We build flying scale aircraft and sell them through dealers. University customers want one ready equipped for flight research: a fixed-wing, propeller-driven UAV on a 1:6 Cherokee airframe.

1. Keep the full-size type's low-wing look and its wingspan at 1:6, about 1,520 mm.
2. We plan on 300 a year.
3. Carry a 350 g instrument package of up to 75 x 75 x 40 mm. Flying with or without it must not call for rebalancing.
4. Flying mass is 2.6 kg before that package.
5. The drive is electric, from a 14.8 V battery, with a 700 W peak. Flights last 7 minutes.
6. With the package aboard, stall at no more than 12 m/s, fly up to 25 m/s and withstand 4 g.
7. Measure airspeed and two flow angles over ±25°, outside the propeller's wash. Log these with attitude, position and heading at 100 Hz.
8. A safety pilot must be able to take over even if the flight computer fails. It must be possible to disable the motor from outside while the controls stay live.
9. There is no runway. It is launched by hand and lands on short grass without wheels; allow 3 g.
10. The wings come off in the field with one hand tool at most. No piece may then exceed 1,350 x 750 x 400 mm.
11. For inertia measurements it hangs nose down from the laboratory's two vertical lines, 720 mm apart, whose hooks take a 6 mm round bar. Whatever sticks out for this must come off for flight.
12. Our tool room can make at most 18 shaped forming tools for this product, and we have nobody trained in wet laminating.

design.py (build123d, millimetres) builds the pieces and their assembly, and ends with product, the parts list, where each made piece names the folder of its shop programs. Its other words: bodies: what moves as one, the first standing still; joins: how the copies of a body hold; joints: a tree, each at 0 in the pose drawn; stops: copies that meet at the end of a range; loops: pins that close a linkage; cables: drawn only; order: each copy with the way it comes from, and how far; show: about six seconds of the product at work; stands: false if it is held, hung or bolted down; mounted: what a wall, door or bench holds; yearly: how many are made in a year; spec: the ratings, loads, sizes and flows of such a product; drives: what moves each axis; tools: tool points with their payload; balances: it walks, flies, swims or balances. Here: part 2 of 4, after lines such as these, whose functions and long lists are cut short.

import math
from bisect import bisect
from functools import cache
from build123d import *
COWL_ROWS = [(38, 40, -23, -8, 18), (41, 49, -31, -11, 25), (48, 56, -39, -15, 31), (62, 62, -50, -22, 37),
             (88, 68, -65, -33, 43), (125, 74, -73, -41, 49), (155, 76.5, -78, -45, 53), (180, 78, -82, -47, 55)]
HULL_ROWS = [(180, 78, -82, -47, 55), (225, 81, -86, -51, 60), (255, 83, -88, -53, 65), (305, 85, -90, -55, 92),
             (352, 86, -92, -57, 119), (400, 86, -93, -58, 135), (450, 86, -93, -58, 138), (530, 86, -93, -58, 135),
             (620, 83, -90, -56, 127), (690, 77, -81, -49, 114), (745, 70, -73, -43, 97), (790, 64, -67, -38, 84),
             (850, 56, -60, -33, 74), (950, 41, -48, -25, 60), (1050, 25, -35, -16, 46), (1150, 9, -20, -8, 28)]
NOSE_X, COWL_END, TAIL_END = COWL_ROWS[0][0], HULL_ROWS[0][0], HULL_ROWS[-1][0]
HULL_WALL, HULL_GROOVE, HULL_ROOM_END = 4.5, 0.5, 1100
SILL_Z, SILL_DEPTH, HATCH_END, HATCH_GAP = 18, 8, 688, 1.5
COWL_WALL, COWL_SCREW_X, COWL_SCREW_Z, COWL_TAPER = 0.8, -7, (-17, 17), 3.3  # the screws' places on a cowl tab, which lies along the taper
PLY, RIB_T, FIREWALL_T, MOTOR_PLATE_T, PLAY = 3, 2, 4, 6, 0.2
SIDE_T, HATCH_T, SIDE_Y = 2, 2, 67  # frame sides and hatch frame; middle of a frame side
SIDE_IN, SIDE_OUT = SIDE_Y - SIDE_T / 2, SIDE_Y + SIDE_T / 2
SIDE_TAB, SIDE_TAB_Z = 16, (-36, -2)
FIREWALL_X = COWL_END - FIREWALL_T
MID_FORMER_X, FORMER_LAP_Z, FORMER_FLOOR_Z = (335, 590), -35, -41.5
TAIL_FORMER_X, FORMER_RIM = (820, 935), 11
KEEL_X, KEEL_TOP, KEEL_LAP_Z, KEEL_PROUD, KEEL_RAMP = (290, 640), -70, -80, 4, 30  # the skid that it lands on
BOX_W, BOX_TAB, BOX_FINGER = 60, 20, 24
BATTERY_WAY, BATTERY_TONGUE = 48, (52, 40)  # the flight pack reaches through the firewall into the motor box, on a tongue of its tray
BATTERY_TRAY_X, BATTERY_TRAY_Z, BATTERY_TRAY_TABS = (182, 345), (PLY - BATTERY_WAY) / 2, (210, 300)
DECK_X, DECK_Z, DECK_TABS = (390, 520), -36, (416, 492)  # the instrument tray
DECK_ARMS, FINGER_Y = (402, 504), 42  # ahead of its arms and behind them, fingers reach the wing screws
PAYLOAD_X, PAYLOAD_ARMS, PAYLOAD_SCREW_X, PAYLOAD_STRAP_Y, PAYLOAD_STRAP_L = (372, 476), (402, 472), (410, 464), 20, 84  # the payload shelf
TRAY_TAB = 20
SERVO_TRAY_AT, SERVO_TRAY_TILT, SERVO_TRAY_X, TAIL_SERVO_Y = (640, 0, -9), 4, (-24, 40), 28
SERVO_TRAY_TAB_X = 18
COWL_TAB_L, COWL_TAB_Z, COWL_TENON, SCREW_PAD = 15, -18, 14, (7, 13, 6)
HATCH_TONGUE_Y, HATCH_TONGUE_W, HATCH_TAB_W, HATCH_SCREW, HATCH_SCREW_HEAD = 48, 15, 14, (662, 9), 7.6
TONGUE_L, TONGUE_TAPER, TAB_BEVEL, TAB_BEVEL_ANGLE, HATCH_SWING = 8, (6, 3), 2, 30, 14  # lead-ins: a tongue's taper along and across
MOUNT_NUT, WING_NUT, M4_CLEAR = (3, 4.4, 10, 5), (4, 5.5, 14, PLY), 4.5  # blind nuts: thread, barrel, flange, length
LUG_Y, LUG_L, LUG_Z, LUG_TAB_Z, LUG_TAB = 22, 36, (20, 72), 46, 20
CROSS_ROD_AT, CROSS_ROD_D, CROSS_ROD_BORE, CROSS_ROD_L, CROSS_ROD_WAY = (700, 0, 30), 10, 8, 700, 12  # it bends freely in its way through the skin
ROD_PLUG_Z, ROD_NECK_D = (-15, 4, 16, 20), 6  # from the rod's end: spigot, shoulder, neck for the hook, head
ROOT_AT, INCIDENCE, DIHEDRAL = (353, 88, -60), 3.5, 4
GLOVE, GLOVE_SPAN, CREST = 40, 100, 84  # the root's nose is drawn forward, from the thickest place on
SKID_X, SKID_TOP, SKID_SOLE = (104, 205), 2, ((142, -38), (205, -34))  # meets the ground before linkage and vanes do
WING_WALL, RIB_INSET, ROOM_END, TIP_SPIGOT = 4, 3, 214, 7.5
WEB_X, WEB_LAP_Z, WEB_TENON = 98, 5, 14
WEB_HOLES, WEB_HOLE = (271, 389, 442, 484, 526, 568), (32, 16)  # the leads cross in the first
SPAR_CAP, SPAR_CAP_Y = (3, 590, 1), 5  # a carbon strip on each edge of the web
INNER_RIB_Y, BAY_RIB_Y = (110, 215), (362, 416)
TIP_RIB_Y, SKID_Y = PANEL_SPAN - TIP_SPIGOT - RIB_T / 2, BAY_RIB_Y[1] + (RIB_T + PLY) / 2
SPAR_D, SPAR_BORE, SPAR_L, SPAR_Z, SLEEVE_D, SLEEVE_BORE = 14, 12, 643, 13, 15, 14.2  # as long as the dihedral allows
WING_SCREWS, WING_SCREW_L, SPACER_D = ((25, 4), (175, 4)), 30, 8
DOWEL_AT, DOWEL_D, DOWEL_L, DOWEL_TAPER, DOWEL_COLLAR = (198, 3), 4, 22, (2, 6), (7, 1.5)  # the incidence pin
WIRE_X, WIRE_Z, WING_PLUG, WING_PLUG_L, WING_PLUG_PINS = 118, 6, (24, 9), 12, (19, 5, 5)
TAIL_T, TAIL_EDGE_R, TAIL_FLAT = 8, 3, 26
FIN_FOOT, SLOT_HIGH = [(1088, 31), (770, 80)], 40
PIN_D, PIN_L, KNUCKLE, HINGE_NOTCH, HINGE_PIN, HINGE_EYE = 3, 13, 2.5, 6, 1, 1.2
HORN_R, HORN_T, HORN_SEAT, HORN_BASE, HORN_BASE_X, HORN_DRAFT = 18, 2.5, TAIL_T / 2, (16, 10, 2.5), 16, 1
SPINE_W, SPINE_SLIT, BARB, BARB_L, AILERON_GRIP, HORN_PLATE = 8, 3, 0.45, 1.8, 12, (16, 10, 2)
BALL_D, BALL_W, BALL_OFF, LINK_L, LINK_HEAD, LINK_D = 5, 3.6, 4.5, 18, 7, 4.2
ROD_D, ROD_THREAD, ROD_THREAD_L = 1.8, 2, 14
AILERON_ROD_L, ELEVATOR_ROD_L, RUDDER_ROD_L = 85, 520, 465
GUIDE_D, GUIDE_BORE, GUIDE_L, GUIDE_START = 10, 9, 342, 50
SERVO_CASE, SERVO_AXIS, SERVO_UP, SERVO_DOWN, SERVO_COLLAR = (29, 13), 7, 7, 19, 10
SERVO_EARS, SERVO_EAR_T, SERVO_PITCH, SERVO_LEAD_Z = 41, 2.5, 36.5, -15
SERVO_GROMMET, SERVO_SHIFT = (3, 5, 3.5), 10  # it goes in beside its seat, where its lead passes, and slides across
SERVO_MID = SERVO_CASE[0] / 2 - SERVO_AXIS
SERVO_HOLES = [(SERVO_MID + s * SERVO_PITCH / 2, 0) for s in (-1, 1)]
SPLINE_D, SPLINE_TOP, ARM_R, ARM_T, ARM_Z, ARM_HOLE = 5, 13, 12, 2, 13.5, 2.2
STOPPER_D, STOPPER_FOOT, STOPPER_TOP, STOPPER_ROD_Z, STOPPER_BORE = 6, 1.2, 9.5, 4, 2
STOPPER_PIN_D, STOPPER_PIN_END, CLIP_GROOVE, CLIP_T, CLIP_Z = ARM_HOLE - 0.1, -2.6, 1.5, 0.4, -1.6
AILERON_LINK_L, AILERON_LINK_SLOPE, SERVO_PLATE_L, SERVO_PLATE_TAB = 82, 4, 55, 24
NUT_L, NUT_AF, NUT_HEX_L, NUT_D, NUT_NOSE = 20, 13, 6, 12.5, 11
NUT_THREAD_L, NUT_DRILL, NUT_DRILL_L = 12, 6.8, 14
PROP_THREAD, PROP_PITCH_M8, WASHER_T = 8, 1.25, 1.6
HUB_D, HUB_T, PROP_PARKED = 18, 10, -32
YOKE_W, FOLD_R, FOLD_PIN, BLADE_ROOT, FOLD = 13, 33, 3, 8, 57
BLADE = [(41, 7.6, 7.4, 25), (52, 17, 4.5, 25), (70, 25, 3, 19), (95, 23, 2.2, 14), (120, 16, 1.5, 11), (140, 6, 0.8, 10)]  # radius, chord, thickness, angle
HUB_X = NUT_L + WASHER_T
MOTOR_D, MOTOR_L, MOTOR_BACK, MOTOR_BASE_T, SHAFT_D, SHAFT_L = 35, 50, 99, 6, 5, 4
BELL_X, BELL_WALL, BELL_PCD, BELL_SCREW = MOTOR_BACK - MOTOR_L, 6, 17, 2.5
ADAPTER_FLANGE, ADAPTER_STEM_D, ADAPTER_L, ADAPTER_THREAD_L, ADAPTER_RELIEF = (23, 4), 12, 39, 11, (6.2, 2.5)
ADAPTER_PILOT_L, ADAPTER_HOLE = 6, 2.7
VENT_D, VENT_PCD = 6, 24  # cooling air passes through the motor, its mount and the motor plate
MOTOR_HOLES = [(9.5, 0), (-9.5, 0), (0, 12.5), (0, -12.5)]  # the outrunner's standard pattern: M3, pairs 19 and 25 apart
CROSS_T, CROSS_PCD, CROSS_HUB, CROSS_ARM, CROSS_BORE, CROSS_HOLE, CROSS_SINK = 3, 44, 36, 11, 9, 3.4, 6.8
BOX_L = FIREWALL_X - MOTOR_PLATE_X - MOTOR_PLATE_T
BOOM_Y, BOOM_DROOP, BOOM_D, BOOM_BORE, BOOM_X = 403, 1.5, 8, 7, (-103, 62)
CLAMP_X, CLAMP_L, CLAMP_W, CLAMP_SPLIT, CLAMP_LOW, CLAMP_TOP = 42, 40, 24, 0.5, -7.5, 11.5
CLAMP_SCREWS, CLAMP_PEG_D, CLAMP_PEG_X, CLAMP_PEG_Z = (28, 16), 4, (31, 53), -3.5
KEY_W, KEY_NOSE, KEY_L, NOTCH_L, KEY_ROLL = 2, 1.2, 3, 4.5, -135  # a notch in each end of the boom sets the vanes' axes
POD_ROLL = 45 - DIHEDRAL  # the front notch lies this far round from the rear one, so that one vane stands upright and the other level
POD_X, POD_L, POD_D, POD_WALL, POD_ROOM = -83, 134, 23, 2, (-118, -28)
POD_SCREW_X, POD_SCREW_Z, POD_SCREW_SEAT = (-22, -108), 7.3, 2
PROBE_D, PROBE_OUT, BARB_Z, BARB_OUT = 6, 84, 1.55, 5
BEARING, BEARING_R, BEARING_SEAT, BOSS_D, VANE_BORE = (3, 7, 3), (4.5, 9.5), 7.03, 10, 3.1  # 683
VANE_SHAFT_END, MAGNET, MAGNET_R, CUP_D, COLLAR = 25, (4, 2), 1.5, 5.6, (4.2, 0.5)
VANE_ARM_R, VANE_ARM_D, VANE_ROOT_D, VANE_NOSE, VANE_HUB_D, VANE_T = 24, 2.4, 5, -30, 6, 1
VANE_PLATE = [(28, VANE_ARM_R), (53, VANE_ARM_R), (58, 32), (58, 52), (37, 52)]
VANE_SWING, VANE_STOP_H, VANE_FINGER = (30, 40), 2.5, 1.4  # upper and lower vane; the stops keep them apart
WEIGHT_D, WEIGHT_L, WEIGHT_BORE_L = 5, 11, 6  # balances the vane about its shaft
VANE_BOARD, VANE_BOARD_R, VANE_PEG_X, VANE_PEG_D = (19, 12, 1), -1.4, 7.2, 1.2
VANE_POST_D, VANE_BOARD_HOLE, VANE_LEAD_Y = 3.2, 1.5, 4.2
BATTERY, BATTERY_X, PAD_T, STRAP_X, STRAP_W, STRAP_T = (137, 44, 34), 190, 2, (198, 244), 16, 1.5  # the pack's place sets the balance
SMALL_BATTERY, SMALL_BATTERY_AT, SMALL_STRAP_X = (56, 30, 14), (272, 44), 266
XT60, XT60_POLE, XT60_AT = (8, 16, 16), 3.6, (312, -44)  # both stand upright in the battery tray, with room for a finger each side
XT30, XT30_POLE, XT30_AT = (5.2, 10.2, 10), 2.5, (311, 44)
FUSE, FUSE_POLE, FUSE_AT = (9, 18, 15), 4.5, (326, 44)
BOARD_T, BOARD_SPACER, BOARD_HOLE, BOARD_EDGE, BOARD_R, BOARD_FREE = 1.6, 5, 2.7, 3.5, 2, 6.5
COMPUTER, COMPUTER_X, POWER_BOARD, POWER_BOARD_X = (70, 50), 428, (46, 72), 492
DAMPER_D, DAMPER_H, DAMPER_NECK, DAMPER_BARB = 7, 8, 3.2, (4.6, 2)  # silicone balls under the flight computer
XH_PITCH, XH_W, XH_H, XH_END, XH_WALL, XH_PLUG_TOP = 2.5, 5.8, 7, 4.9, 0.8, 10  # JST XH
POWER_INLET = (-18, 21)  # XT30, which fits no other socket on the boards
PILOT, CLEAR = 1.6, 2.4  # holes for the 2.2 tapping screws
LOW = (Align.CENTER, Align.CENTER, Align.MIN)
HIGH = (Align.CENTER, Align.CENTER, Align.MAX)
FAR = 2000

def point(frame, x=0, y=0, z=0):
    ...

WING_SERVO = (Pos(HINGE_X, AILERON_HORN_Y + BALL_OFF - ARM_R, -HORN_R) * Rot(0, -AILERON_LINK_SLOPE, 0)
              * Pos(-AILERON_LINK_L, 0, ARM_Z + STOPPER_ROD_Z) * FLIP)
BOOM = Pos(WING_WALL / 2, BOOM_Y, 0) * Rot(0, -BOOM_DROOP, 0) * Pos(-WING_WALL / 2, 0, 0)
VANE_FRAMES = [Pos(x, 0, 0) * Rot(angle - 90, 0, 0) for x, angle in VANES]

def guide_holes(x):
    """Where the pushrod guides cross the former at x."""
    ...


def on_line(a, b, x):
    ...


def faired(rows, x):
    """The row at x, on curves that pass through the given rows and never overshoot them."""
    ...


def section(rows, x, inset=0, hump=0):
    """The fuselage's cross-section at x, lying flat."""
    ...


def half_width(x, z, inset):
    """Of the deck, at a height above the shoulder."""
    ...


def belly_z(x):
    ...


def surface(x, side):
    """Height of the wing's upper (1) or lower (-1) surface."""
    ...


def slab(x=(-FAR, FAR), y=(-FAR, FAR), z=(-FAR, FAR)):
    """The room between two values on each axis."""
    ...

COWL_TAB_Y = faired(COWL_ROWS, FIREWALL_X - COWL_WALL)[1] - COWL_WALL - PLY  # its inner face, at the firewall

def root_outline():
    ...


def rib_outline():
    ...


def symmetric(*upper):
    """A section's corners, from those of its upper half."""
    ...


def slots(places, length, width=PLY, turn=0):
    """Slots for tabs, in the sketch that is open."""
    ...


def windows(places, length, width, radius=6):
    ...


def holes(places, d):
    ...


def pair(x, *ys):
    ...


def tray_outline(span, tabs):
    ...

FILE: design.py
def make_keel():
    """Stands out of the belly between the two halves, and takes the landing into the formers."""
    front, back = KEEL_X
    sole = [(x, belly_z(x) - KEEL_PROUD) for x in range(front + KEEL_RAMP, back, (back - front - 2 * KEEL_RAMP) // 5)]
    with BuildPart() as keel:
        with BuildSketch():
            with BuildLine():
                Spline(*sole)
                Polyline(sole[-1], (back, belly_z(back)), (back, KEEL_TOP), (front, KEEL_TOP), (front, belly_z(front)), sole[0])
            make_face()
            slots([(x, KEEL_TOP) for x in MID_FORMER_X], 2 * (KEEL_TOP - KEEL_LAP_Z) - PLAY, turn=90)
            windows([(x, KEEL_LAP_Z - 1) for x in (374, 433, 492, 551)], 49, 8, 3.5)
        extrude(amount=PLY / 2, both=True)
    return keel.part


BOX_Y = (BOX_W - PLY) / 2


def make_firewall():
    with BuildPart() as wall:
        with BuildSketch():
            add(section(COWL_ROWS, FIREWALL_X, COWL_WALL + PLAY))
            slots(pair(SIDE_IN + PLY / 2, *SIDE_TAB_Z), SIDE_TAB, turn=90)  # as narrow as the beam cuts here; the frame sides bear on the inner edge
            slots(pair(COWL_TAB_Y + PLY, COWL_TAB_Z), COWL_TENON, 2 * PLY - PLAY, turn=90)
            slots([(0, BOX_Y), (0, -BOX_Y)], BOX_TAB)
            slots(pair(BOX_Y, 0), BOX_TAB, turn=90)
            slots(pair(HATCH_TONGUE_Y, SILL_Z + HATCH_T / 2 - 0.7), HATCH_TONGUE_W + 1, HATCH_T + 1.4)  # the hatch's tongues swing in here
            windows([(0, 0)], BATTERY_WAY, BATTERY_WAY, 2)  # the battery tray's tongue lies on its lower edge
            windows([(0, -52)], 84, 36, 10)  # cooling air and the power leads
            windows(pair(47, -10), 22, 38)
        extrude(amount=FIREWALL_T / 2, both=True)
    return wall.part


def make_cowl_tab():
    with BuildPart() as tab:
        with BuildSketch():
            with Locations((-COWL_TAB_L / 2, 0)):
                Rectangle(COWL_TAB_L, COWL_SCREW_Z[1] - COWL_SCREW_Z[0] + 14)
            Rectangle(2 * FIREWALL_T, COWL_TENON)
            holes([(COWL_SCREW_X, z) for z in COWL_SCREW_Z], PILOT)
        extrude(amount=PLY / 2, both=True)
    return tab.part


def make_box_wall():
    """Four of these lock into each other round the motor plate: a finger on one edge, a notch on the other."""
    with BuildPart() as wall:
        with BuildSketch():
            with Locations((BOX_L / 2, PLY / 2)):
                Rectangle(BOX_L, BOX_W - PLY)
            with Locations((BOX_L / 2, -BOX_Y)):
                Rectangle(BOX_FINGER, PLY)
            slots([(BOX_L / 2, BOX_W / 2)], BOX_FINGER, 2 * PLY - PLAY)
            Rectangle(2 * MOTOR_PLATE_T, BOX_TAB)
            with Locations((BOX_L, 0)):
                Rectangle(2 * FIREWALL_T, BOX_TAB)
        extrude(amount=PLY / 2, both=True)
        with BuildSketch() as truss:
            Polygon((8, -19), (BOX_L - 15, -19), (8, 14), align=None)
            Polygon((BOX_L - 8, 19), (15, 19), (BOX_L - 8, -14), align=None)
            fillet(truss.vertices(), 3)
        extrude(amount=PLY, both=True, mode=Mode.SUBTRACT)
    return wall.part


def make_motor_plate():
    with BuildPart() as plate:
        with BuildSketch():
            Rectangle(BOX_W, BOX_W)
            with PolarLocations(BOX_W / 2, 4):
                Rectangle(2 * PLY, BOX_TAB + PLAY, mode=Mode.SUBTRACT)
            with PolarLocations(CROSS_PCD / 2, 4, 45):
                Circle(MOUNT_NUT[1] / 2, mode=Mode.SUBTRACT)
            Circle((VENT_PCD + VENT_D) / 2, mode=Mode.SUBTRACT)
        extrude(amount=MOTOR_PLATE_T / 2, both=True)
    return plate.part


def mid_former(x):
    with BuildPart() as former:
        with BuildSketch():
            add(section(HULL_ROWS, x, HULL_WALL - HULL_GROOVE))
            with Locations((0, SILL_Z)):
                Rectangle(FAR, FAR, align=(Align.CENTER, Align.MIN), mode=Mode.SUBTRACT)
            with Locations((0, FORMER_FLOOR_Z)):
                Rectangle(2 * SIDE_IN + PLAY, FAR, align=(Align.CENTER, Align.MIN), mode=Mode.SUBTRACT)
            with Locations((0, FORMER_LAP_Z)):
                Rectangle(2 * SIDE_OUT + PLAY, FAR, align=(Align.CENTER, Align.MIN), mode=Mode.SUBTRACT)
            windows(pair(30, -63), 48, 22, 9)
            slots([(0, KEEL_LAP_Z - TRAY_TAB / 2)], TRAY_TAB - PLAY, turn=90)
        extrude(amount=PLY / 2, both=True)
    return former.part


def make_front_former():
    return mid_former(MID_FORMER_X[0])


def make_rear_former():
    return mid_former(MID_FORMER_X[1])


def make_cabin_former():
    x = HATCH_END + PLY / 2
    with BuildPart() as former:
        with BuildSketch():
            add(section(HULL_ROWS, x, HULL_WALL - HULL_GROOVE))
            slots(pair(SIDE_Y, *SIDE_TAB_Z), SIDE_TAB, SIDE_T, 90)
            slots(pair(LUG_Y, LUG_TAB_Z), LUG_TAB, turn=90)
            holes(guide_holes(x), GUIDE_D + 2 * PLAY)
            windows([(0, -34)], 108, 60, 18)
            windows([(0, 60)], 30, 70, 10)
            windows(pair(43, 36), 24, 48, 10)
        extrude(amount=PLY / 2, both=True)
    return former.part


def tail_former(x):
    _, half, keel, _, crown = faired(HULL_ROWS, x)
    guides = guide_holes(x)
    bar = min(z for _, z in guides) - GUIDE_D / 2 - 5
    with BuildPart() as former:
        with BuildSketch():
            add(section(HULL_ROWS, x, HULL_WALL - HULL_GROOVE))
            with Locations((0, on_line(*FIN_FOOT, x + PLY / 2))):  # the fin stands in a notch
                Rectangle(TAIL_T + PLAY, FAR, align=(Align.CENTER, Align.MIN), mode=Mode.SUBTRACT)
            holes(guides, GUIDE_D + 2 * PLAY)
            floor = keel + HULL_WALL + FORMER_RIM
            windows([(0, (bar + floor) / 2)], 2 * (half - HULL_WALL - FORMER_RIM), bar - floor, 10)
            if x == TAIL_FORMER_X[0]:
                windows([(0, 49)], 52, 20, 9)
        extrude(amount=PLY / 2, both=True)
    return former.part


def make_tail_former():
    return tail_former(TAIL_FORMER_X[0])


def make_fin_former():
    return tail_former(TAIL_FORMER_X[1])


STRAP_Y = BATTERY[1] / 2 + STRAP_T / 2


def make_battery_tray():
    with BuildPart() as tray:
        with BuildSketch():
            tray_outline(BATTERY_TRAY_X, BATTERY_TRAY_TABS)
            with Locations((BATTERY_TRAY_X[0], 0)):
                RectangleRounded(2 * BATTERY_TONGUE[0], BATTERY_TONGUE[1], 6)
            for side in (-1, 1):
                windows([(x, side * STRAP_Y) for x in STRAP_X], STRAP_W + 2, 3, 1)
            windows([(201, 0)], 22, 28)
            windows([(256, 0), (318, 0)], 36, 28)
            windows([(SMALL_STRAP_X, SMALL_BATTERY_AT[1] + side * (SMALL_BATTERY[1] + STRAP_T) / 2) for side in (-1, 1)], STRAP_W + 2, 3, 1)
            for at, size in ((XT60_AT, XT60), (XT30_AT, XT30), (FUSE_AT, FUSE)):
                slots([at], *size[:2])
            windows([(215, 44)], 46, 26)
            windows([(238, -45)], 88, 28)
        extrude(amount=PLY / 2, both=True)
    return tray.part


def board_holes(size, x=0):
    return [(x + u * (size[0] / 2 - BOARD_EDGE), v * (size[1] / 2 - BOARD_EDGE)) for u in (-1, 1) for v in (-1, 1)]


DAMPERS, BOARD_SCREWS = board_holes(COMPUTER, COMPUTER_X), board_holes(POWER_BOARD, POWER_BOARD_X)
PAYLOAD_MID = sum(PAYLOAD_X) / 2
PAYLOAD_SCREWS = [(x, side * (SIDE_IN - SCREW_PAD[0] / 2)) for side in (1, -1) for x in PAYLOAD_SCREW_X]


def narrow_part(span):
    with Locations((sum(span) / 2, 0)):
        RectangleRounded(span[1] - span[0], 2 * FINGER_Y, 4)


def make_instrument_tray():
    with BuildPart() as tray:
        with BuildSketch():
            tray_outline(DECK_ARMS, DECK_TABS)
            narrow_part(DECK_X)
            holes(BOARD_SCREWS, PILOT)
            holes(DAMPERS, DAMPER_NECK)
            windows([(COMPUTER_X, 0)], 50, 44)
            windows([(POWER_BOARD_X, 0)], 26, 52)
            windows([(474, -50), (474, 50)], 42, 16)  # the wing leads come up here
        extrude(amount=PLY / 2, both=True)
    return tray.part


def make_payload_shelf():
    """Lies over the flight computer, at the centre of gravity; its straps run fore and aft, and its tabs take the load into the frame sides."""
    with BuildPart() as shelf:
        with BuildSketch():
            tray_outline(PAYLOAD_ARMS, DECK_TABS[:1])
            narrow_part(PAYLOAD_X)
            holes(PAYLOAD_SCREWS, CLEAR)
            windows([(PAYLOAD_MID + x, y) for x, y in pair((PAYLOAD_STRAP_L + STRAP_T) / 2, -PAYLOAD_STRAP_Y, PAYLOAD_STRAP_Y)], 3, STRAP_W + 2, 1)
            windows([(PAYLOAD_MID + x, y) for x, y in pair(18, -17, 17)], 28, 26)
            windows([(sum(PAYLOAD_ARMS) / 2, side * 48) for side in (-1, 1)], 42, 18)
        extrude(amount=PLY / 2, both=True)
    return shelf.part


def servo_window(y, way):
    """A seat, and to one side (way) the room where the servo and its lead go in."""
    slots([(SERVO_MID, y + way * SERVO_SHIFT / 2)], SERVO_CASE[0] + PLAY, SERVO_CASE[1] + SERVO_SHIFT + PLAY)
    slots([(-SERVO_AXIS, y + way * (SERVO_SHIFT + 2))], 2 * SERVO_GROMMET[0] + 1, SERVO_CASE[1] - 4 + PLAY)
    holes([(x, y) for x, _ in SERVO_HOLES], PILOT)


def make_servo_tray():
    with BuildPart() as tray:
        with BuildSketch():
            tray_outline(SERVO_TRAY_X, [SERVO_TRAY_TAB_X])
            for side in (-1, 1):
                servo_window(side * TAIL_SERVO_Y, -side)
            windows([(SERVO_MID, 0)], 44, 26)
            windows([(SERVO_MID, -50), (SERVO_MID, 50)], 44, 14)
        extrude(amount=PLY / 2, both=True)
    return tray.part


def make_rod_lug():
    """Takes the aircraft's weight from the cross rod into the cabin former, and carries the antenna shelf."""
    with BuildPart() as lug:
        with BuildSketch():
            Polygon((0, LUG_Z[0]), (LUG_L / 2, LUG_Z[0]), (LUG_L, LUG_Z[1] - 10), (LUG_L, LUG_Z[1]), (0, LUG_Z[1]), align=None)
            with Locations((0, LUG_TAB_Z)):
                Rectangle(2 * PLY, LUG_TAB)
            with Locations((LUG_L / 2, LUG_Z[1])):
                Rectangle(LUG_TAB, 2 * PLY)
            holes([(CROSS_ROD_AT[0] - HATCH_END - PLY, CROSS_ROD_AT[2])], CROSS_ROD_D + PLAY)
        extrude(amount=PLY / 2, both=True)
    return lug.part


def make_rod_plug():
    """Closes an end of the cross rod, z outward; the laboratory's hook lies in its neck."""
    foot, shoulder, neck, head = ROD_PLUG_Z
    spigot, edge = (CROSS_ROD_BORE - PLAY / 2) / 2, CROSS_ROD_D / 2
    return turned([(spigot, foot), (spigot, 0), (edge, 0), (edge, shoulder), (ROD_NECK_D / 2, shoulder), (ROD_NECK_D / 2, neck), (edge, neck), (edge, head)])


def make_antenna_shelf():
    with BuildPart() as shelf:
        with BuildSketch():
            Rectangle(LUG_L, 2 * (LUG_Y + 2 * PLY))
            slots([(0, -LUG_Y), (0, LUG_Y)], LUG_TAB)
        extrude(amount=PLY / 2, both=True)
    return shelf.part


HATCH_TAB_Y = SIDE_IN - PLY / 2 - PLAY / 2


def make_hatch_frame():
    front, back = COWL_END + HATCH_GAP / 3, HATCH_END - HATCH_GAP
    stations = [front + (back - front) * k / 12 for k in range(13)]
    edge = [(x, half_width(x, SILL_Z + HATCH_T / 2, HULL_WALL)) for x in stations]
    with BuildPart() as frame:
        with BuildSketch():
            with BuildLine():
                Spline(*edge)
                Line(edge[-1], (back, -edge[-1][1]))
                Spline(*[(x, -y) for x, y in edge])
                Line((front, -edge[0][1]), edge[0])
            make_face()
            with Locations((front, -HATCH_TONGUE_Y), (front, HATCH_TONGUE_Y)):
                Polygon(*symmetric((-TONGUE_L, HATCH_TONGUE_W / 2 - TONGUE_TAPER[1]), (TONGUE_TAPER[0] - TONGUE_L, HATCH_TONGUE_W / 2), (1, HATCH_TONGUE_W / 2)), align=None)
            windows([(243, 0)], 100, 126, 16)
            windows([(462, 0)], 318, 140, 16)
            windows([(652, 0)], 44, 108, 12)
            slots([(HATCH_SCREW[0], side * HATCH_TAB_Y) for side in (-1, 1)], HATCH_TAB_W)
        extrude(amount=HATCH_T / 2, both=True)
    return frame.part


TAB_HIGH, TAB_BEVEL_L = SILL_Z - HATCH_SCREW[1], TAB_BEVEL / math.tan(math.radians(TAB_BEVEL_ANGLE))


def hatch_tab_plan():
    with BuildSketch() as plan:
        Rectangle(HATCH_TAB_W + 2 * PLY, 2 * TAB_HIGH)
        with Locations((0, TAB_HIGH)):
            Rectangle(HATCH_TAB_W, 2 * HATCH_T)
        holes([(0, 0)], WING_NUT[1])
    return plan.sketch


def make_hatch_tab():
    """Its foot is bevelled on the outer face, z, and leads it in past the frame side."""
    with BuildPart() as tab:
        extrude(hatch_tab_plan(), amount=PLY / 2, both=True)
        with BuildSketch(Plane.YZ):
            Polygon((-TAB_HIGH, PLY / 2 - TAB_BEVEL), (TAB_BEVEL_L - TAB_HIGH, PLY / 2), (-TAB_HIGH, PLY / 2), align=None)
        extrude(amount=HATCH_TAB_W, both=True, mode=Mode.SUBTRACT)
    return tab.part


def make_screw_pad():
    """Glued behind the plywood wherever a tapping screw goes in, to give its whole thread wood."""
    with BuildPart() as pad:
        with BuildSketch():
            Rectangle(*SCREW_PAD[:2])
            holes([(0, 0)], PILOT)
        extrude(amount=SCREW_PAD[2] / 2, both=True)
    return pad.part


# Inside the wing

WEB_TOP, WEB_LOW = (surface(WEB_X, side) - side * (WING_WALL + SPAR_CAP[2]) for side in (1, -1))


def sleeve_z(y):
    return SPAR_Z / math.cos(math.radians(DIHEDRAL)) - y * math.tan(math.radians(DIHEDRAL))


def make_root_rib():
    with BuildPart() as rib:
        with BuildSketch():
            add(root_outline())
            holes([(CREST, SPAR_Z)], SLEEVE_D + PLAY)
            holes(WING_SCREWS, WING_NUT[1])
            holes([DOWEL_AT], DOWEL_D + PLAY / 2)
            slots([(WIRE_X, WIRE_Z)], *WING_PLUG)
            slots([(WEB_X, WEB_LAP_Z)], WEB_TENON + 2 * PLAY, RIB_T, 90)
            windows([(54, 4)], 32, 18)
            windows([(149, 5)], 24, 16)
            windows([(-2, 2)], 26, 12, 5)
        extrude(amount=PLY / 2, both=True)
    return rib.part


def rib_blank():
    add(rib_outline())
    slots([(WEB_X, WEB_LAP_Z - CREST / 2)], CREST, RIB_T, 90)
    slots([(WEB_X, WEB_TOP + WING_WALL), (WEB_X, WEB_LOW - WING_WALL)], 2 * WING_WALL, SPAR_CAP[0], 90)
    windows([(WIRE_X, WIRE_Z)], 24, 16)


def sleeve_rib(y):
    with BuildPart() as rib:
        with BuildSketch():
            rib_blank()
            holes([(CREST, sleeve_z(y))], SLEEVE_D + 2 * PLAY)
            windows([(47, 4)], 46, 18, 8)
            windows([(162, 5)], 52, 13)
        extrude(amount=RIB_T / 2, both=True)
    return rib.part


def make_inner_rib():
    return sleeve_rib(INNER_RIB_Y[0])


def make_middle_rib():
    return sleeve_rib(INNER_RIB_Y[1])


def make_outer_rib():
    seat, pegs = point(WING_SERVO, SERVO_MID, 0, -PLY / 2), [point(BOOM, x, 0, CLAMP_PEG_Z) for x in CLAMP_PEG_X]
    with BuildPart() as rib:
        with BuildSketch():
            rib_blank()
            slots([(seat.X, seat.Z)], SERVO_PLATE_TAB, turn=AILERON_LINK_SLOPE)
            holes([(peg.X, peg.Z) for peg in pegs], CLAMP_PEG_D + 2 * PLAY)
            windows([(77, 4)], 28, 22, 8)
            windows([(44, 9)], 26, 9, 4)
            windows([(162, 8)], 52, 10, 4)
        extrude(amount=RIB_T / 2, both=True)
    return rib.part


def make_spar_stop():
    """Closes the wing sleeve, so that the spar tube can't wander."""
    with BuildPart() as stop:
        with BuildSketch():
            Circle((SLEEVE_BORE - PLAY / 2) / 2)
            holes([(0, 0)], PLY)  # lets the air out
        extrude(amount=PLY / 2, both=True)
    return stop.part


def make_spar_web():
    """x runs out along the span; its root leans with the dihedral."""
    lean, end = math.tan(math.radians(DIHEDRAL)), TIP_RIB_Y + RIB_T / 2
    tenon = (WEB_LAP_Z + WEB_TENON / 2, WEB_LAP_Z - WEB_TENON / 2)
    root = [(WEB_TOP, PLY), (tenon[0], PLY), (tenon[0], 0), (tenon[1], 0), (tenon[1], PLY), (WEB_LOW, PLY)]
    with BuildPart() as web:
        with BuildSketch():
            Polygon(*[(y + z * lean, z) for z, y in root], (end, WEB_LOW), (end, WEB_TOP), align=None)
            slots([(y, WEB_LAP_Z + CREST / 2) for y in (*INNER_RIB_Y, *BAY_RIB_Y, TIP_RIB_Y)], CREST, RIB_T, 90)
            windows([(y, WEB_LAP_Z) for y in WEB_HOLES], *WEB_HOLE, 7)
        extrude(amount=RIB_T / 2, both=True)
    return web.part


def make_servo_plate():
    span = BAY_RIB_Y[1] - BAY_RIB_Y[0]
    with BuildPart() as plate:
        with BuildSketch():
            with Locations((SERVO_MID, 0)):
                Rectangle(SERVO_PLATE_L, span - RIB_T)
                Rectangle(SERVO_PLATE_TAB, span + RIB_T)
            servo_window(0, 1)
        extrude(amount=PLY / 2, both=True)
    return plate.part


def make_wing_skid():
    """Glued to the rib beside the aileron's linkage, through a slot in the skin."""
    front, back = SKID_X
    with BuildPart() as skid:
        with BuildSketch() as outline:
            Polygon((front, SKID_TOP), (front, surface(front, -1)), *SKID_SOLE, (back, SKID_TOP), align=None)
            fillet([outline.vertices().sort_by_distance(corner)[0] for corner in SKID_SOLE], 10)
            windows([(168, -22)], 48, 12, 5)
        extrude(amount=PLY / 2, both=True)
    return skid.part


DOWEL_PROFILE = [(DOWEL_COLLAR[0] / 2, -PLY - DOWEL_COLLAR[1]), (DOWEL_COLLAR[0] / 2, -PLY), (DOWEL_D / 2, -PLY),
                 (DOWEL_D / 2, DOWEL_L - DOWEL_TAPER[1]), (DOWEL_TAPER[0] / 2, DOWEL_L)]


def make_incidence_pin():
    """z runs inward from the wing's root: it sets the wing's angle before the plug meets its socket."""
    return turned(DOWEL_PROFILE)


# Controls

def make_horn():
    """About the hinge line: a lever, a shoulder, and two barbed prongs that pass through the surface and spring out behind the plate."""
    length, width, thick = HORN_BASE
    front, back, half = HORN_BASE_X - length / 2 + 1, HORN_BASE_X + length / 2 - 1, SPINE_W / 2
    catches = [HORN_SEAT - grip - HORN_PLATE[2] for grip in (TAIL_T, AILERON_GRIP)]
    flank = [(half, HORN_SEAT)] + [spot for z in catches for spot in ((half, z), (half + BARB, z), (half, z - BARB_L))] + [(half - 1, catches[1] - 2 * BARB_L)]
    with BuildPart() as horn:
        with BuildSketch(Plane.XZ):
            Polygon((front, HORN_SEAT + thick), (back, HORN_SEAT + thick), (2, HORN_R + 2.2), (-2, HORN_R - 2.2), align=None)
            with Locations((0, HORN_R)):
                Circle(3.2)
                Circle(1.05, mode=Mode.SUBTRACT)
            Polygon(*[(HORN_BASE_X - x, z) for x, z in flank], *[(HORN_BASE_X + x, z) for x, z in flank[::-1]], align=None)
            SlotCenterPoint((HORN_BASE_X, flank[-1][1]), (HORN_BASE_X, HORN_SEAT - SPINE_SLIT / 2 - 0.5), SPINE_SLIT, mode=Mode.SUBTRACT)
        extrude(amount=HORN_T / 2, both=True)
        with BuildSketch(Plane.XZ):
            with Locations((HORN_BASE_X, HORN_SEAT + thick / 2)):
                Rectangle(length, thick + 0.1)
        extrude(amount=width / 2, both=True, taper=HORN_DRAFT)
    return horn.part


def make_horn_plate():
    with BuildPart() as plate:
        with BuildSketch():
            RectangleRounded(*HORN_PLATE[:2], 2)
            Rectangle(SPINE_W + 0.1, HORN_T + 0.1, mode=Mode.SUBTRACT)
        extrude(amount=HORN_PLATE[2])
    return plate.part


def pushrod(length):
    with BuildPart() as rod:
        Cylinder(ROD_D / 2, length, align=LOW)
        Cylinder(ROD_THREAD / 2, ROD_THREAD_L, align=LOW)  # M2, rolled
    return rod.part


def make_aileron_rod():
    return pushrod(AILERON_ROD_L)


def make_elevator_rod():
    return pushrod(ELEVATOR_ROD_L)


def make_rudder_rod():
    return pushrod(RUDDER_ROD_L)


STOPPER_PROFILE = [(STOPPER_PIN_D / 2 - 0.2, STOPPER_PIN_END), (STOPPER_PIN_D / 2, STOPPER_PIN_END + 0.2), (STOPPER_PIN_D / 2, CLIP_Z - 0.05),
                   (CLIP_GROOVE / 2, CLIP_Z - 0.05), (CLIP_GROOVE / 2, CLIP_Z + CLIP_T), (STOPPER_PIN_D / 2, CLIP_Z + CLIP_T),
                   (STOPPER_PIN_D / 2, STOPPER_FOOT), (STOPPER_D / 2, STOPPER_FOOT), (STOPPER_D / 2, STOPPER_TOP - 0.3), (STOPPER_D / 2 - 0.3, STOPPER_TOP)]
STOPPER_TAP_L, STOPPER_DRILL, STOPPER_DRILL_L = 5.6, 2.5, 6.4
STOPPER_BORE_Z = STOPPER_ROD_Z + (STOPPER_BORE - ROD_D) / 2


def turned(profile):
    """A solid of revolution about Z, from (radius, z) corners that start and end at its two faces."""
    with BuildPart() as body:
        with BuildSketch(Plane.XZ):
            Polygon((0, profile[0][1]), *profile, (0, profile[-1][1]), align=None)
        revolve(axis=Axis.Z)
    return body.part


def make_rod_stopper():
    """Swivels in the servo arm; its set screw clamps the pushrod."""
    with BuildPart() as stopper:
        add(turned(STOPPER_PROFILE))
        with Locations((0, 0, STOPPER_TOP)):
            Hole(1.5, STOPPER_TAP_L)  # M3
            Hole(STOPPER_DRILL / 2, STOPPER_DRILL_L)
        with Locations(Pos(0, 0, STOPPER_BORE_Z) * Rot(0, 90, 0)):
            Cylinder(STOPPER_BORE / 2, 2 * STOPPER_D, mode=Mode.SUBTRACT)
    return stopper.part


def tube(d, bore, length, align=None):
    with BuildPart() as piece:
        Cylinder(d / 2, length, align=align or (Align.CENTER,) * 3)
        Cylinder(bore / 2, length, align=align or (Align.CENTER,) * 3, mode=Mode.SUBTRACT)
    return piece.part


# Propeller drive

def make_cross_mount():
    with BuildPart() as cross:
        with BuildSketch() as outline:
            Circle(CROSS_HUB / 2)
            for turn in (45, -45):
                SlotCenterToCenter(CROSS_PCD, CROSS_ARM, rotation=turn)
            fillet([v for v in outline.vertices() if abs(Vector(v).length - CROSS_HUB / 2) < 0.01 and abs(v.Y) > 1], 3)
            Circle(CROSS_BORE / 2, mode=Mode.SUBTRACT)
            with PolarLocations(CROSS_PCD / 2, 4, 45):
                Circle(CROSS_HOLE / 2, mode=Mode.SUBTRACT)
            with PolarLocations(VENT_PCD / 2, 4, 45):
                Circle(VENT_D / 2, mode=Mode.SUBTRACT)
        extrude(amount=CROSS_T / 2, both=True)
        with Locations(*[(x, y, CROSS_T / 2) for x, y in MOTOR_HOLES]):
            CounterSinkHole(CROSS_HOLE / 2, CROSS_SINK / 2, counter_sink_angle=90)
    return cross.part


BELL_HOLES = PolarLocations(BELL_PCD / 2, 4, 45).local_locations
ADAPTER_SEAT, ADAPTER_THREAD_Z = BELL_X - HUB_X - HUB_T, ADAPTER_L - ADAPTER_THREAD_L
ADAPTER_PROFILE = [(ADAPTER_FLANGE[0] / 2, 0), (ADAPTER_FLANGE[0] / 2, ADAPTER_FLANGE[1] - 0.5), (ADAPTER_FLANGE[0] / 2 - 0.5, ADAPTER_FLANGE[1]),
                   (ADAPTER_STEM_D / 2, ADAPTER_FLANGE[1]), (ADAPTER_STEM_D / 2, ADAPTER_SEAT), (PROP_THREAD / 2, ADAPTER_SEAT),
                   (PROP_THREAD / 2, ADAPTER_L - 0.8), (PROP_THREAD / 2 - 0.8, ADAPTER_L)]


def make_prop_adapter():
    """z runs forward from the motor's bell: centred on the shaft's end, and driven by four screws."""
    relief_d, relief_l = ADAPTER_RELIEF
    with BuildPart() as adapter:
        add(turned(ADAPTER_PROFILE))
        with BuildSketch(Plane.XZ):  # thread relief
            with Locations((relief_d / 2, ADAPTER_THREAD_Z)):
                Rectangle(PROP_THREAD, relief_l, align=(Align.MIN, Align.MAX))
        revolve(axis=Axis.Z, mode=Mode.SUBTRACT)
        Cylinder(SHAFT_D / 2, ADAPTER_PILOT_L, align=LOW, mode=Mode.SUBTRACT)
        with Locations(*BELL_HOLES):
            Cylinder(ADAPTER_HOLE / 2, ADAPTER_FLANGE[1], align=LOW, mode=Mode.SUBTRACT)
    return adapter.part


NUT_TIP_R, NUT_ARC_R = 1.5, 15


def make_spinner_nut():
    with BuildPart() as nut:
        with BuildSketch(Plane.XZ):
            with BuildLine():
                Polyline((NUT_TIP_R, NUT_L), (0, NUT_L), (0, 0), (NUT_D / 2, 0), (NUT_D / 2, NUT_L - NUT_NOSE))
                RadiusArc((NUT_D / 2, NUT_L - NUT_NOSE), (NUT_TIP_R, NUT_L), -NUT_ARC_R)
            make_face()
        revolve(axis=Axis.Z)
        with BuildSketch():
            RegularPolygon(NUT_AF / 2, 6, major_radius=False)
        extrude(amount=NUT_HEX_L)
        Cylinder(PROP_THREAD / 2, NUT_THREAD_L, align=LOW, mode=Mode.SUBTRACT)  # M8
        Cylinder(NUT_DRILL / 2, NUT_DRILL_L, align=LOW, mode=Mode.SUBTRACT)
    return nut.part


# Air data boom

def clamp_half(low, high):
    with Locations((CLAMP_X, 0, low)):
        Box(CLAMP_L, CLAMP_W, high - low, align=LOW)


def boom_seat():
    with Locations(Pos(CLAMP_X, 0, 0) * Rot(0, 90, 0)):
        Cylinder(BOOM_D / 2, CLAMP_L, mode=Mode.SUBTRACT)
        with Locations((0, 0, -CLAMP_L / 2)):  # lead-in
            Cone(BOOM_D / 2 + 0.8, BOOM_D / 2, 0.8, align=LOW, mode=Mode.SUBTRACT)


def boom_key(end, way):
    """A wedge that takes up the play of a notch as the boom is pushed home; way points along the boom."""
    with BuildPart() as key:
        with BuildSketch(Plane(Rot(KEY_ROLL, 0, 0) * Pos(end, 0, BOOM_BORE / 2 - PLAY))):
            Polygon(*symmetric((0, KEY_W / 2), (way * KEY_L, KEY_NOSE / 2)), align=None)
        extrude(amount=KEY_W)
    return key.part

def make_boom():
    """Draws out forward once its clamp is slackened."""
    with BuildPart() as boom:
        with BuildSketch(Plane.YZ.offset(BOOM_X[0])):
            Circle(BOOM_D / 2)
            Circle(BOOM_BORE / 2, mode=Mode.SUBTRACT)
        extrude(amount=BOOM_X[1] - BOOM_X[0])
        for x, roll in zip(BOOM_X, (POD_ROLL, 0)):
            with BuildSketch(Plane(Rot(roll, 0, 0) * Pos(x, 0, 0))):
                SlotOverall(2 * NOTCH_L, KEY_W)
            extrude(amount=BOOM_D, mode=Mode.SUBTRACT)
    return boom.part


def make_boom_saddle():
    with BuildPart() as saddle:
        clamp_half(CLAMP_LOW, -CLAMP_SPLIT)
        boom_seat()
        add(boom_key(BOOM_X[1], -1))
        with Locations(*[Pos(x, CLAMP_W / 2, CLAMP_PEG_Z) * Rot(-90, 0, 0) for x in CLAMP_PEG_X]):  # pegs into the rib
            Cylinder(CLAMP_PEG_D / 2, RIB_T, align=LOW)
        with Locations((CLAMP_X, 0, 0)), GridLocations(*CLAMP_SCREWS, 2, 2):
            Hole(2.3 / 2)
    return saddle.part


def make_boom_cap():
    with BuildPart() as cap:
        clamp_half(CLAMP_SPLIT, BOOM_D / 2 + 2)
        with Locations((CLAMP_X, 0, CLAMP_SPLIT)), GridLocations(*CLAMP_SCREWS, 2, 2):
            Cylinder(3.5, CLAMP_TOP - CLAMP_SPLIT, align=LOW)
            Hole(3.2 / 2)
        boom_seat()
    return cap.part


POD_SCREWS = [(x, side * POD_SCREW_Z) for x in POD_SCREW_X for side in (-1, 1)]


@cache
def pod_shell():
    r, nose_l, tail_l = POD_D / 2, 16, 14
    with BuildPart() as room:
        with BuildSketch():
            Polygon((POD_ROOM[0], 0), (POD_ROOM[1], 0), (POD_ROOM[1], r - POD_WALL), (POD_ROOM[0], r - POD_WALL), align=None)
        revolve(axis=Axis.X)
        with Locations(*[Pos(x, 0, z) * Rot(90, 0, 0) for x, z in POD_SCREWS]):
            Cylinder(3, POD_D, mode=Mode.SUBTRACT)
    with BuildPart() as shell:
        with BuildSketch():
            with BuildLine():
                Polyline((0, BOOM_D / 2 + POD_WALL), (0, 0), (-POD_L, 0), (-POD_L, PROBE_D / 2 + POD_WALL))
                TangentArc((nose_l - POD_L, r), (-POD_L, PROBE_D / 2 + POD_WALL), tangent=(-1, 0))
                Line((nose_l - POD_L, r), (-tail_l, r))
                TangentArc((-tail_l, r), (0, BOOM_D / 2 + POD_WALL), tangent=(1, 0))
            make_face()
        revolve(axis=Axis.X)
        add(room.part, mode=Mode.SUBTRACT)
        with Locations(Rot(0, -90, 0)):
            Cylinder((BOOM_D + PLAY / 2) / 2, POD_X - BOOM_X[0], align=LOW, mode=Mode.SUBTRACT)
            Cylinder(BOOM_BORE / 2, POD_L / 2, align=LOW, mode=Mode.SUBTRACT)
            Cylinder((PROBE_D + PLAY / 2) / 2, POD_L, align=LOW, mode=Mode.SUBTRACT)
    return shell.part


def make_pod_body():
    with BuildPart() as pod:
        add(pod_shell())
        add(slab(y=(-FAR, 0)), mode=Mode.SUBTRACT)
        add(boom_key(BOOM_X[0] - POD_X, 1))
        for frame, degrees in zip(VANE_FRAMES, VANE_SWING):  # a boss for two bearings, a collar whose gap stops the vane, and two posts for the angle sensor
            swing = math.radians(degrees)
            apex = VANE_FINGER / 2 / math.sin(swing)
            with BuildSketch(Plane(frame * Pos(0, 0, BEARING_R[1] + BEARING[2]))):
                Circle(BOSS_D / 2)
                Circle((BEARING[1] + PLAY) / 2, mode=Mode.SUBTRACT)
                Polygon((-apex, 0), *symmetric((BOSS_D, (BOSS_D + apex) * math.tan(swing))), align=None, mode=Mode.SUBTRACT)
            extrude(amount=VANE_STOP_H)
            with Locations(frame * Pos(0, 0, BEARING_R[0])):
                Cylinder(BOSS_D / 2, BEARING_R[1] + BEARING[2] - BEARING_R[0], align=LOW)
            with Locations(*[frame * Pos(side * VANE_PEG_X, 0, VANE_BOARD_R) for side in (-1, 1)]):
                Cylinder(VANE_POST_D / 2, POD_D / 2 - POD_WALL / 2 - VANE_BOARD_R, align=LOW)
                Cylinder(VANE_PEG_D / 2, VANE_BOARD[2], align=HIGH)
            with Locations(frame):
                Cylinder(BEARING[1] / 2 - 0.5, POD_D, align=LOW, mode=Mode.SUBTRACT)
            with Locations(*[frame * Pos(0, 0, r) for r in BEARING_R]):
                Cylinder(BEARING_SEAT / 2, BEARING[2], align=LOW, mode=Mode.SUBTRACT)  # reamed; the bearings are bonded, with the shaft to line them up
        with Locations(*[Pos(x, 0, z) * Rot(-90, 0, 0) for x, z in POD_SCREWS]):
            Cylinder(1.8 / 2, 5.5, align=LOW, mode=Mode.SUBTRACT)
    return pod.part


def make_pod_cover():
    with BuildPart() as cover:
        add(pod_shell())
        add(slab(y=(0, FAR)), mode=Mode.SUBTRACT)
        with Locations(*[Pos(x, -POD_D / 2, z) * Rot(90, 0, 0) for x, z in POD_SCREWS]):
            CounterBoreHole(CLEAR / 2, 4.6 / 2, POD_D / 2 - POD_SCREW_SEAT)
    return cover.part


def make_vane():
    foot = BEARING_R[1] + BEARING[2]
    with BuildPart() as vane:
        add(turned([(COLLAR[0] / 2, foot), (COLLAR[0] / 2, foot + 1), (VANE_HUB_D / 2, foot + 2), (VANE_HUB_D / 2, VANE_SHAFT_END + 2), (VANE_HUB_D / 2 - 1, VANE_SHAFT_END + 3)]))
        with Locations(Pos(0, 0, VANE_ARM_R) * Rot(0, 90, 0)):  # the arm is thickest at the hub
            add(turned([(VANE_ARM_D / 2, VANE_NOSE), (VANE_ARM_D / 2, VANE_NOSE + WEIGHT_BORE_L), (VANE_ROOT_D / 2, 0), (VANE_ARM_D / 2, VANE_PLATE[1][0])]))
        with BuildSketch(Plane.XZ):
            Polygon(*VANE_PLATE, align=None)
        extrude(amount=VANE_T / 2, both=True)
        with Locations((0, 0, foot + 0.5)):  # a finger between the pod's stops
            Box(BOSS_D / 2, VANE_FINGER, VANE_STOP_H, align=(Align.MIN, Align.CENTER, Align.MIN))
        Cylinder(VANE_BORE / 2, VANE_SHAFT_END + 0.5, align=LOW, mode=Mode.SUBTRACT)
    return vane.part


VANE_SHAFT_D = BEARING[0] - 0.01
VANE_SHAFT_PROFILE = [(CUP_D / 2, MAGNET_R), (CUP_D / 2, BEARING_R[0] - COLLAR[1]), (COLLAR[0] / 2, BEARING_R[0] - COLLAR[1]), (COLLAR[0] / 2, BEARING_R[0]),
                      (VANE_SHAFT_D / 2, BEARING_R[0]), (VANE_SHAFT_D / 2, VANE_SHAFT_END - 0.3), (VANE_SHAFT_D / 2 - 0.3, VANE_SHAFT_END)]
MAGNET_SEAT = (MAGNET[0] + 0.05, 1.5)


def make_vane_shaft():
    with BuildPart() as shaft:
        add(turned(VANE_SHAFT_PROFILE))
        with Locations((0, 0, MAGNET_R)):
            Cylinder(MAGNET_SEAT[0] / 2, MAGNET_SEAT[1], align=LOW, mode=Mode.SUBTRACT)
    return shaft.part


WEIGHT_PROFILE = [(WEIGHT_D / 2, 0), (WEIGHT_D / 2, WEIGHT_L - 3), (1, WEIGHT_L)]
WEIGHT_BORE = VANE_ARM_D + 0.3


def make_vane_weight():
    with BuildPart() as weight:
        add(turned(WEIGHT_PROFILE))
        Cylinder(WEIGHT_BORE / 2, WEIGHT_BORE_L, align=LOW, mode=Mode.SUBTRACT)
    return weight.part


# Circuit boards, bare

def board(size, thick, places, d):
    with BuildPart() as bare:
        with BuildSketch():
            RectangleRounded(*size, BOARD_R)
            holes(places, d)
        extrude(amount=thick)
    return bare.part


def make_flight_computer():
    return board(COMPUTER, BOARD_T, board_holes(COMPUTER), DAMPER_NECK)


def make_power_board():
    inlet = [(POWER_INLET[0], POWER_INLET[1] + side * XT30_POLE) for side in (-1, 1)]
    return board(POWER_BOARD, BOARD_T, board_holes(POWER_BOARD) + inlet, BOARD_HOLE)


VANE_BOARD_HOLES = [(side * VANE_PEG_X, 0) for side in (-1, 1)]


def make_vane_board():
    return board(VANE_BOARD[:2], VANE_BOARD[2], VANE_BOARD_HOLES, VANE_BOARD_HOLE)


# Bought parts

def screw(d, length, head, high):
    with BuildPart() as part:
        Cylinder(head / 2, high, align=LOW)
        chamfer(part.edges().group_by(Axis.Z)[-1], high / 4)
        Cylinder(d / 2, length, align=HIGH)
    return part.part


def tapping_screw(d, length):
    return turned([(0.2, -length), (d / 2, 0.8 * d - length), (d / 2, 0), (0.95 * d, 0), (0.95 * d, 0.5 * d), (0.63 * d, 0.83 * d)])


def make_motor_screw():
    return turned([(1.5, -8), (1.5, -1.86), (3.36, 0)])


def make_hatch_screw():
    return turned([(1.55, -8), (2, -7.5), (2, 0), (HATCH_SCREW_HEAD / 2, 0), (HATCH_SCREW_HEAD / 2, 0.35), (3.4, 0.9), (1.55, 2.2)])


def make_set_screw():
    return turned([(1.15, -4), (1.5, -3.65), (1.5, 0)])


def make_link_nut():
    with BuildPart() as nut:
        with BuildSketch():
            RegularPolygon(2, 6, major_radius=False)
        extrude(amount=1.6)
        add(turned([(1.9, 1.6), (1.6, 2.2)]))  # nylon insert
        Hole(1)
    return nut.part


def make_clip():
    with BuildPart() as clip:
        with BuildSketch():
            Circle(2)
            Circle(CLIP_GROOVE / 2, mode=Mode.SUBTRACT)
            Rectangle(3, 1.3, align=(Align.MIN, Align.CENTER), mode=Mode.SUBTRACT)
        extrude(amount=CLIP_T)
    return clip.part


def make_wing_screw():
    with BuildPart() as part:
        add(turned([(1.6, -WING_SCREW_L), (2, 0.4 - WING_SCREW_L), (2, 0), (4, 0), (4, 6), (7.6, 6), (8, 6.4), (8, 9.1), (7.6, 9.5)]))
        with Locations((0, 0, 7.75)), PolarLocations(8, 24):
            Box(0.7, 0.7, 3.5, rotation=(0, 0, 45), mode=Mode.SUBTRACT)  # knurl
    return part.part


def blind_nut(d, barrel, flange, length):
    """Its flange lies on z = 0 and its barrel in the wood."""
    with BuildPart() as nut:
        Cylinder(flange / 2, 1, align=LOW)
        Cylinder(barrel / 2, length, align=HIGH)
        Hole(d / 2)
    return nut.part


def make_wing_spacer():
    with BuildPart() as spacer:
        Cylinder(SPACER_D / 2, ROOT_AT[1] - SIDE_OUT, align=LOW)
        chamfer(spacer.edges().filter_by(GeomType.CIRCLE), 0.2)
        Hole(4.3 / 2)
        chamfer(spacer.edges().filter_by(GeomType.CIRCLE).sort_by(SortBy.RADIUS)[:2], 0.15)
    return spacer.part


def block(size, radius=1.5):
    with BuildPart() as body:
        with BuildSketch():
            RectangleRounded(*size[:2], radius)
        extrude(amount=size[2])
    return body.part


def make_hinge_fork():
    with BuildPart() as fork:
        with BuildSketch(Plane.XZ):
            Circle(PIN_D / 2)
            Rectangle(KNUCKLE, PIN_D, align=(Align.MAX, Align.CENTER))
        extrude(amount=PIN_D / 2, both=True)
        Box(2 * KNUCKLE - 0.6, HINGE_EYE + 0.1, 2 * PIN_D, mode=Mode.SUBTRACT)
        Cylinder(HINGE_PIN / 2, PIN_D, rotation=(90, 0, 0))
        with Locations(Pos(-KNUCKLE, 0, 0) * Rot(0, -90, 0)):
            add(turned([(PIN_D / 2, 0), (PIN_D / 2, PIN_L - 2), (0.6, PIN_L)]))
    return fork.part


def make_hinge_tongue():
    with BuildPart() as tongue:
        with BuildSketch(Plane.XZ):
            Circle(PIN_D / 2)
            Rectangle(KNUCKLE, PIN_D, align=(Align.MIN, Align.CENTER))
            Circle(HINGE_PIN / 2 + 0.03, mode=Mode.SUBTRACT)
        extrude(amount=HINGE_EYE / 2, both=True)
        with Locations(Pos(KNUCKLE, 0, 0) * Rot(0, 90, 0)):
            add(turned([(PIN_D / 2, 0), (PIN_D / 2, PIN_L - 2), (0.6, PIN_L)]))
    return tongue.part


def make_link_ball():
    foot = HORN_T / 2 - BALL_OFF
    with BuildPart() as ball:
        Sphere(BALL_D / 2)
        Box(BALL_D, BALL_D, BALL_W, mode=Mode.INTERSECT)
        add(turned([(2, foot), (2, foot + 0.6), (1.5, foot + 1.1), (1.5, 0)]))
        Hole(1.05)
    return ball.part


def make_link_socket():
    with BuildPart() as socket:
        with BuildSketch():
            Circle(BALL_D / 2 + 1.3)
            Rectangle(LINK_HEAD, LINK_D, align=(Align.MAX, Align.CENTER))
        extrude(amount=1.2, both=True)
        with Locations(Pos(-LINK_L, 0, 0) * Rot(0, 90, 0)):
            Cylinder(LINK_D / 2, LINK_L - LINK_HEAD + 2, align=LOW)
            Cylinder(ROD_THREAD / 2, LINK_L - LINK_HEAD + 1, align=LOW, mode=Mode.SUBTRACT)
        Sphere(BALL_D / 2 + 0.03, mode=Mode.SUBTRACT)
    return socket.part


def make_servo_case():
    """Its ears bear on z = 0, and its output is the z axis."""
    with BuildPart() as case:
        with BuildSketch(Plane.XY.offset(-SERVO_DOWN)):
            with Locations((SERVO_MID, 0)):
                RectangleRounded(*SERVO_CASE, 1)
        extrude(amount=SERVO_DOWN + SERVO_UP)
        with BuildSketch():
            with Locations((SERVO_MID, 0)):
                RectangleRounded(SERVO_EARS, SERVO_CASE[1], 1.5)
            holes(SERVO_HOLES, CLEAR)
        extrude(amount=SERVO_EAR_T)
        with Locations((0, 0, SERVO_UP)):
            Cylinder(SERVO_CASE[1] / 2 - 0.5, SERVO_COLLAR - SERVO_UP, align=LOW)
        with Locations((SERVO_AXIS, 0, SERVO_UP)):
            Cylinder(3, SERVO_COLLAR - SERVO_UP - 1, align=LOW)
        with Locations((-SERVO_AXIS, 0, SERVO_LEAD_Z)):
            Box(*SERVO_GROMMET, align=(Align.MAX, Align.CENTER, Align.CENTER))
        add(turned(SERVO_JOURNAL), mode=Mode.SUBTRACT)
    return case.part


SERVO_JOURNAL = [(4.05, 3.95), (4.05, 6.05), (SPLINE_D / 2 + 0.03, 6.05), (SPLINE_D / 2 + 0.03, SERVO_COLLAR)]


def make_servo_output():
    with BuildPart() as output:
        add(turned([(4, 4), (4, 6), (SPLINE_D / 2, 6), (SPLINE_D / 2, SPLINE_TOP)]))
        with Locations((0, 0, SPLINE_TOP - 1.25)), PolarLocations(SPLINE_D / 2, 25):
            Box(0.4, 0.25, 2.5, mode=Mode.SUBTRACT)  # spline of 25 teeth
        with Locations((0, 0, SPLINE_TOP)):
            Hole(1, 6)
    return output.part


def make_servo_arm():
    foot = SERVO_COLLAR + 0.5
    with BuildPart() as arm:
        with BuildSketch(Plane.XY.offset(ARM_Z - ARM_T / 2)):
            Polygon((0, -3.8), (ARM_R, -2.6), (ARM_R, 2.6), (0, 3.8), align=None)
            with Locations((ARM_R, 0)):
                Circle(2.6)
            holes([(ARM_R, 0), (ARM_R - 4, 0)], ARM_HOLE)
        extrude(amount=ARM_T)
        with Locations((0, 0, foot)):
            Cylinder(4, ARM_Z + ARM_T / 2 - foot, align=LOW)
            Cylinder(SPLINE_D / 2, SPLINE_TOP - foot, align=LOW, mode=Mode.SUBTRACT)
            Hole(1.1)
    return arm.part


def make_motor_stator():
    """z runs forward from its mounting face."""
    with BuildPart() as stator:
        with BuildSketch():
            Circle(MOTOR_D / 2)
            with PolarLocations(VENT_PCD / 2, 4, 45):
                Circle(VENT_D / 2, mode=Mode.SUBTRACT)
            holes(MOTOR_HOLES, 3)
        extrude(amount=MOTOR_BASE_T)
        Cylinder(6.5, MOTOR_L - BELL_WALL, align=LOW)  # bearing tube
        with BuildSketch(Plane.XY.offset(MOTOR_BASE_T + 5)):  # twelve wound teeth
            Circle(14)
            with PolarLocations(12, 12):
                Rectangle(8, 1.2, mode=Mode.SUBTRACT)
        extrude(amount=MOTOR_L - MOTOR_BASE_T - 12)
        Hole(SHAFT_D / 2 + 0.02)
        Cylinder(4.55, 2.05, align=LOW, mode=Mode.SUBTRACT)
    return stator.part


def make_motor_bell():
    with BuildPart() as bell:
        add(turned([(MOTOR_D / 2, MOTOR_BASE_T + 0.5), (MOTOR_D / 2, MOTOR_L - 4), (MOTOR_D / 2 - 3, MOTOR_L)]))
        Cylinder(14.3, MOTOR_L - BELL_WALL + 0.05, align=LOW, mode=Mode.SUBTRACT)
        with Locations((0, 0, MOTOR_L)), PolarLocations(13.5, 4):  # vents
            Hole(3, BELL_WALL)
        with Locations(*[Pos(0, 0, MOTOR_L) * at for at in BELL_HOLES]):
            Hole(BELL_SCREW / 2, BELL_WALL)
        shaft = SHAFT_D / 2 - 0.01
        add(turned([(4, 1), (4, 2), (shaft, 2), (shaft, MOTOR_L + SHAFT_L - 0.3), (shaft - 0.3, MOTOR_L + SHAFT_L)]))  # with its circlip
    return bell.part


def make_propeller():
    """The yoke, with a fork and a pin for each blade."""
    with BuildPart() as yoke:
        with BuildSketch(Plane.XZ):
            with Locations((0, HUB_T / 2)):
                SlotCenterToCenter(2 * FOLD_R, BLADE_ROOT)
        extrude(amount=YOKE_W / 2, both=True)
        Cylinder(HUB_D / 2, HUB_T, align=LOW)
        with Locations((0, 0, HUB_T / 2)), PolarLocations(FOLD_R, 2):
            Box(BLADE_ROOT + 0.04, BLADE_ROOT + 0.1, HUB_T, mode=Mode.SUBTRACT)
            Cylinder(FOLD_PIN / 2, YOKE_W, rotation=(90, 0, 0))
        Hole(PROP_THREAD / 2 + 0.02)
    return yoke.part


def make_propeller_blade():
    """About its pin. Spinning throws it out against the square corner of its root; braked, the wind folds it back along the cowl."""
    with BuildPart() as blade:
        for radius, chord, thick, angle in BLADE:
            with BuildSketch(Plane.YZ.offset(radius - FOLD_R)):
                Ellipse(chord / 2, thick / 2, rotation=angle)
        loft()
        with BuildSketch(Plane.XZ):
            Circle(BLADE_ROOT / 2)
            Rectangle(BLADE[0][0] - FOLD_R, BLADE_ROOT, align=(Align.MIN, Align.CENTER))
            Rectangle(BLADE_ROOT / 2, BLADE_ROOT / 2, align=(Align.MAX, Align.MIN))
            Circle(FOLD_PIN / 2 + 0.03, mode=Mode.SUBTRACT)
        extrude(amount=BLADE_ROOT / 2, both=True)
    return blade.part


def make_probe():
    """z runs forward from its rear face: total pressure at the tip, four static holes behind it, a barb for each."""
    length = PROBE_OUT + POD_L + POD_ROOM[0]
    with BuildPart() as probe:
        Cylinder(PROBE_D / 2, length, align=LOW)
        fillet(probe.edges().group_by(Axis.Z)[-1], 2)
        with Locations((-BARB_Z, 0), (BARB_Z, 0)):
            Cylinder(1, BARB_OUT, align=HIGH)
        with Locations((0, 0, length)):
            Hole(0.75, 20)
        with Locations((0, 0, length - 35)), PolarLocations(PROBE_D / 2, 4):
            Cylinder(0.4, 2, rotation=(0, 90, 0), mode=Mode.SUBTRACT)
    return probe.part


def strap(width, high):
    """Drawn tight round a width, along y, and a height."""
    with BuildPart() as loop:
        with BuildSketch(Plane.YZ):
            with Locations((0, high / 2)):
                RectangleRounded(width + 2 * STRAP_T, high + 2 * STRAP_T, STRAP_T)
                Rectangle(width, high, mode=Mode.SUBTRACT)
        extrude(amount=STRAP_W / 2, both=True)
    return loop.part


def pack(size, cells):
    """A battery, with the JST XH plug of its balance lead lying on its front end."""
    with BuildPart() as battery:
        add(block(size, 3))
        with Locations((7 - size[0] / 2, 0, size[2])):
            Box(XH_PLUG_TOP - 2, xh_length(cells + 1) - 2 * XH_WALL, XH_W - 2 * XH_WALL, align=LOW)
    return battery.part


def make_fuse_holder():
    with BuildPart() as holder:
        Box(*FUSE)
        with Locations((0, 0, FUSE[2] / 2)):
            Box(3.8, 11, 5, align=LOW)  # the head of a mini blade fuse
    return holder.part


def make_damper():
    """A ball between two necks, which are pulled through the tray and the board."""
    neck, (barb, barb_l), ball = DAMPER_NECK / 2, DAMPER_BARB, DAMPER_D / 2
    top = DAMPER_H + BOARD_T
    with BuildPart() as damper:
        with BuildSketch(Plane.XZ):
            with BuildLine():
                Polyline((barb / 2, DAMPER_H), (neck, DAMPER_H), (neck, top), (barb / 2, top), (1, top + barb_l), (0, top + barb_l),
                         (0, -PLY - barb_l), (1, -PLY - barb_l), (barb / 2, -PLY), (neck, -PLY), (neck, 0), (barb / 2, 0))
                ThreePointArc((barb / 2, 0), (ball, DAMPER_H / 2), (barb / 2, DAMPER_H))
            make_face()
        revolve(axis=Axis.Z)
    return damper.part
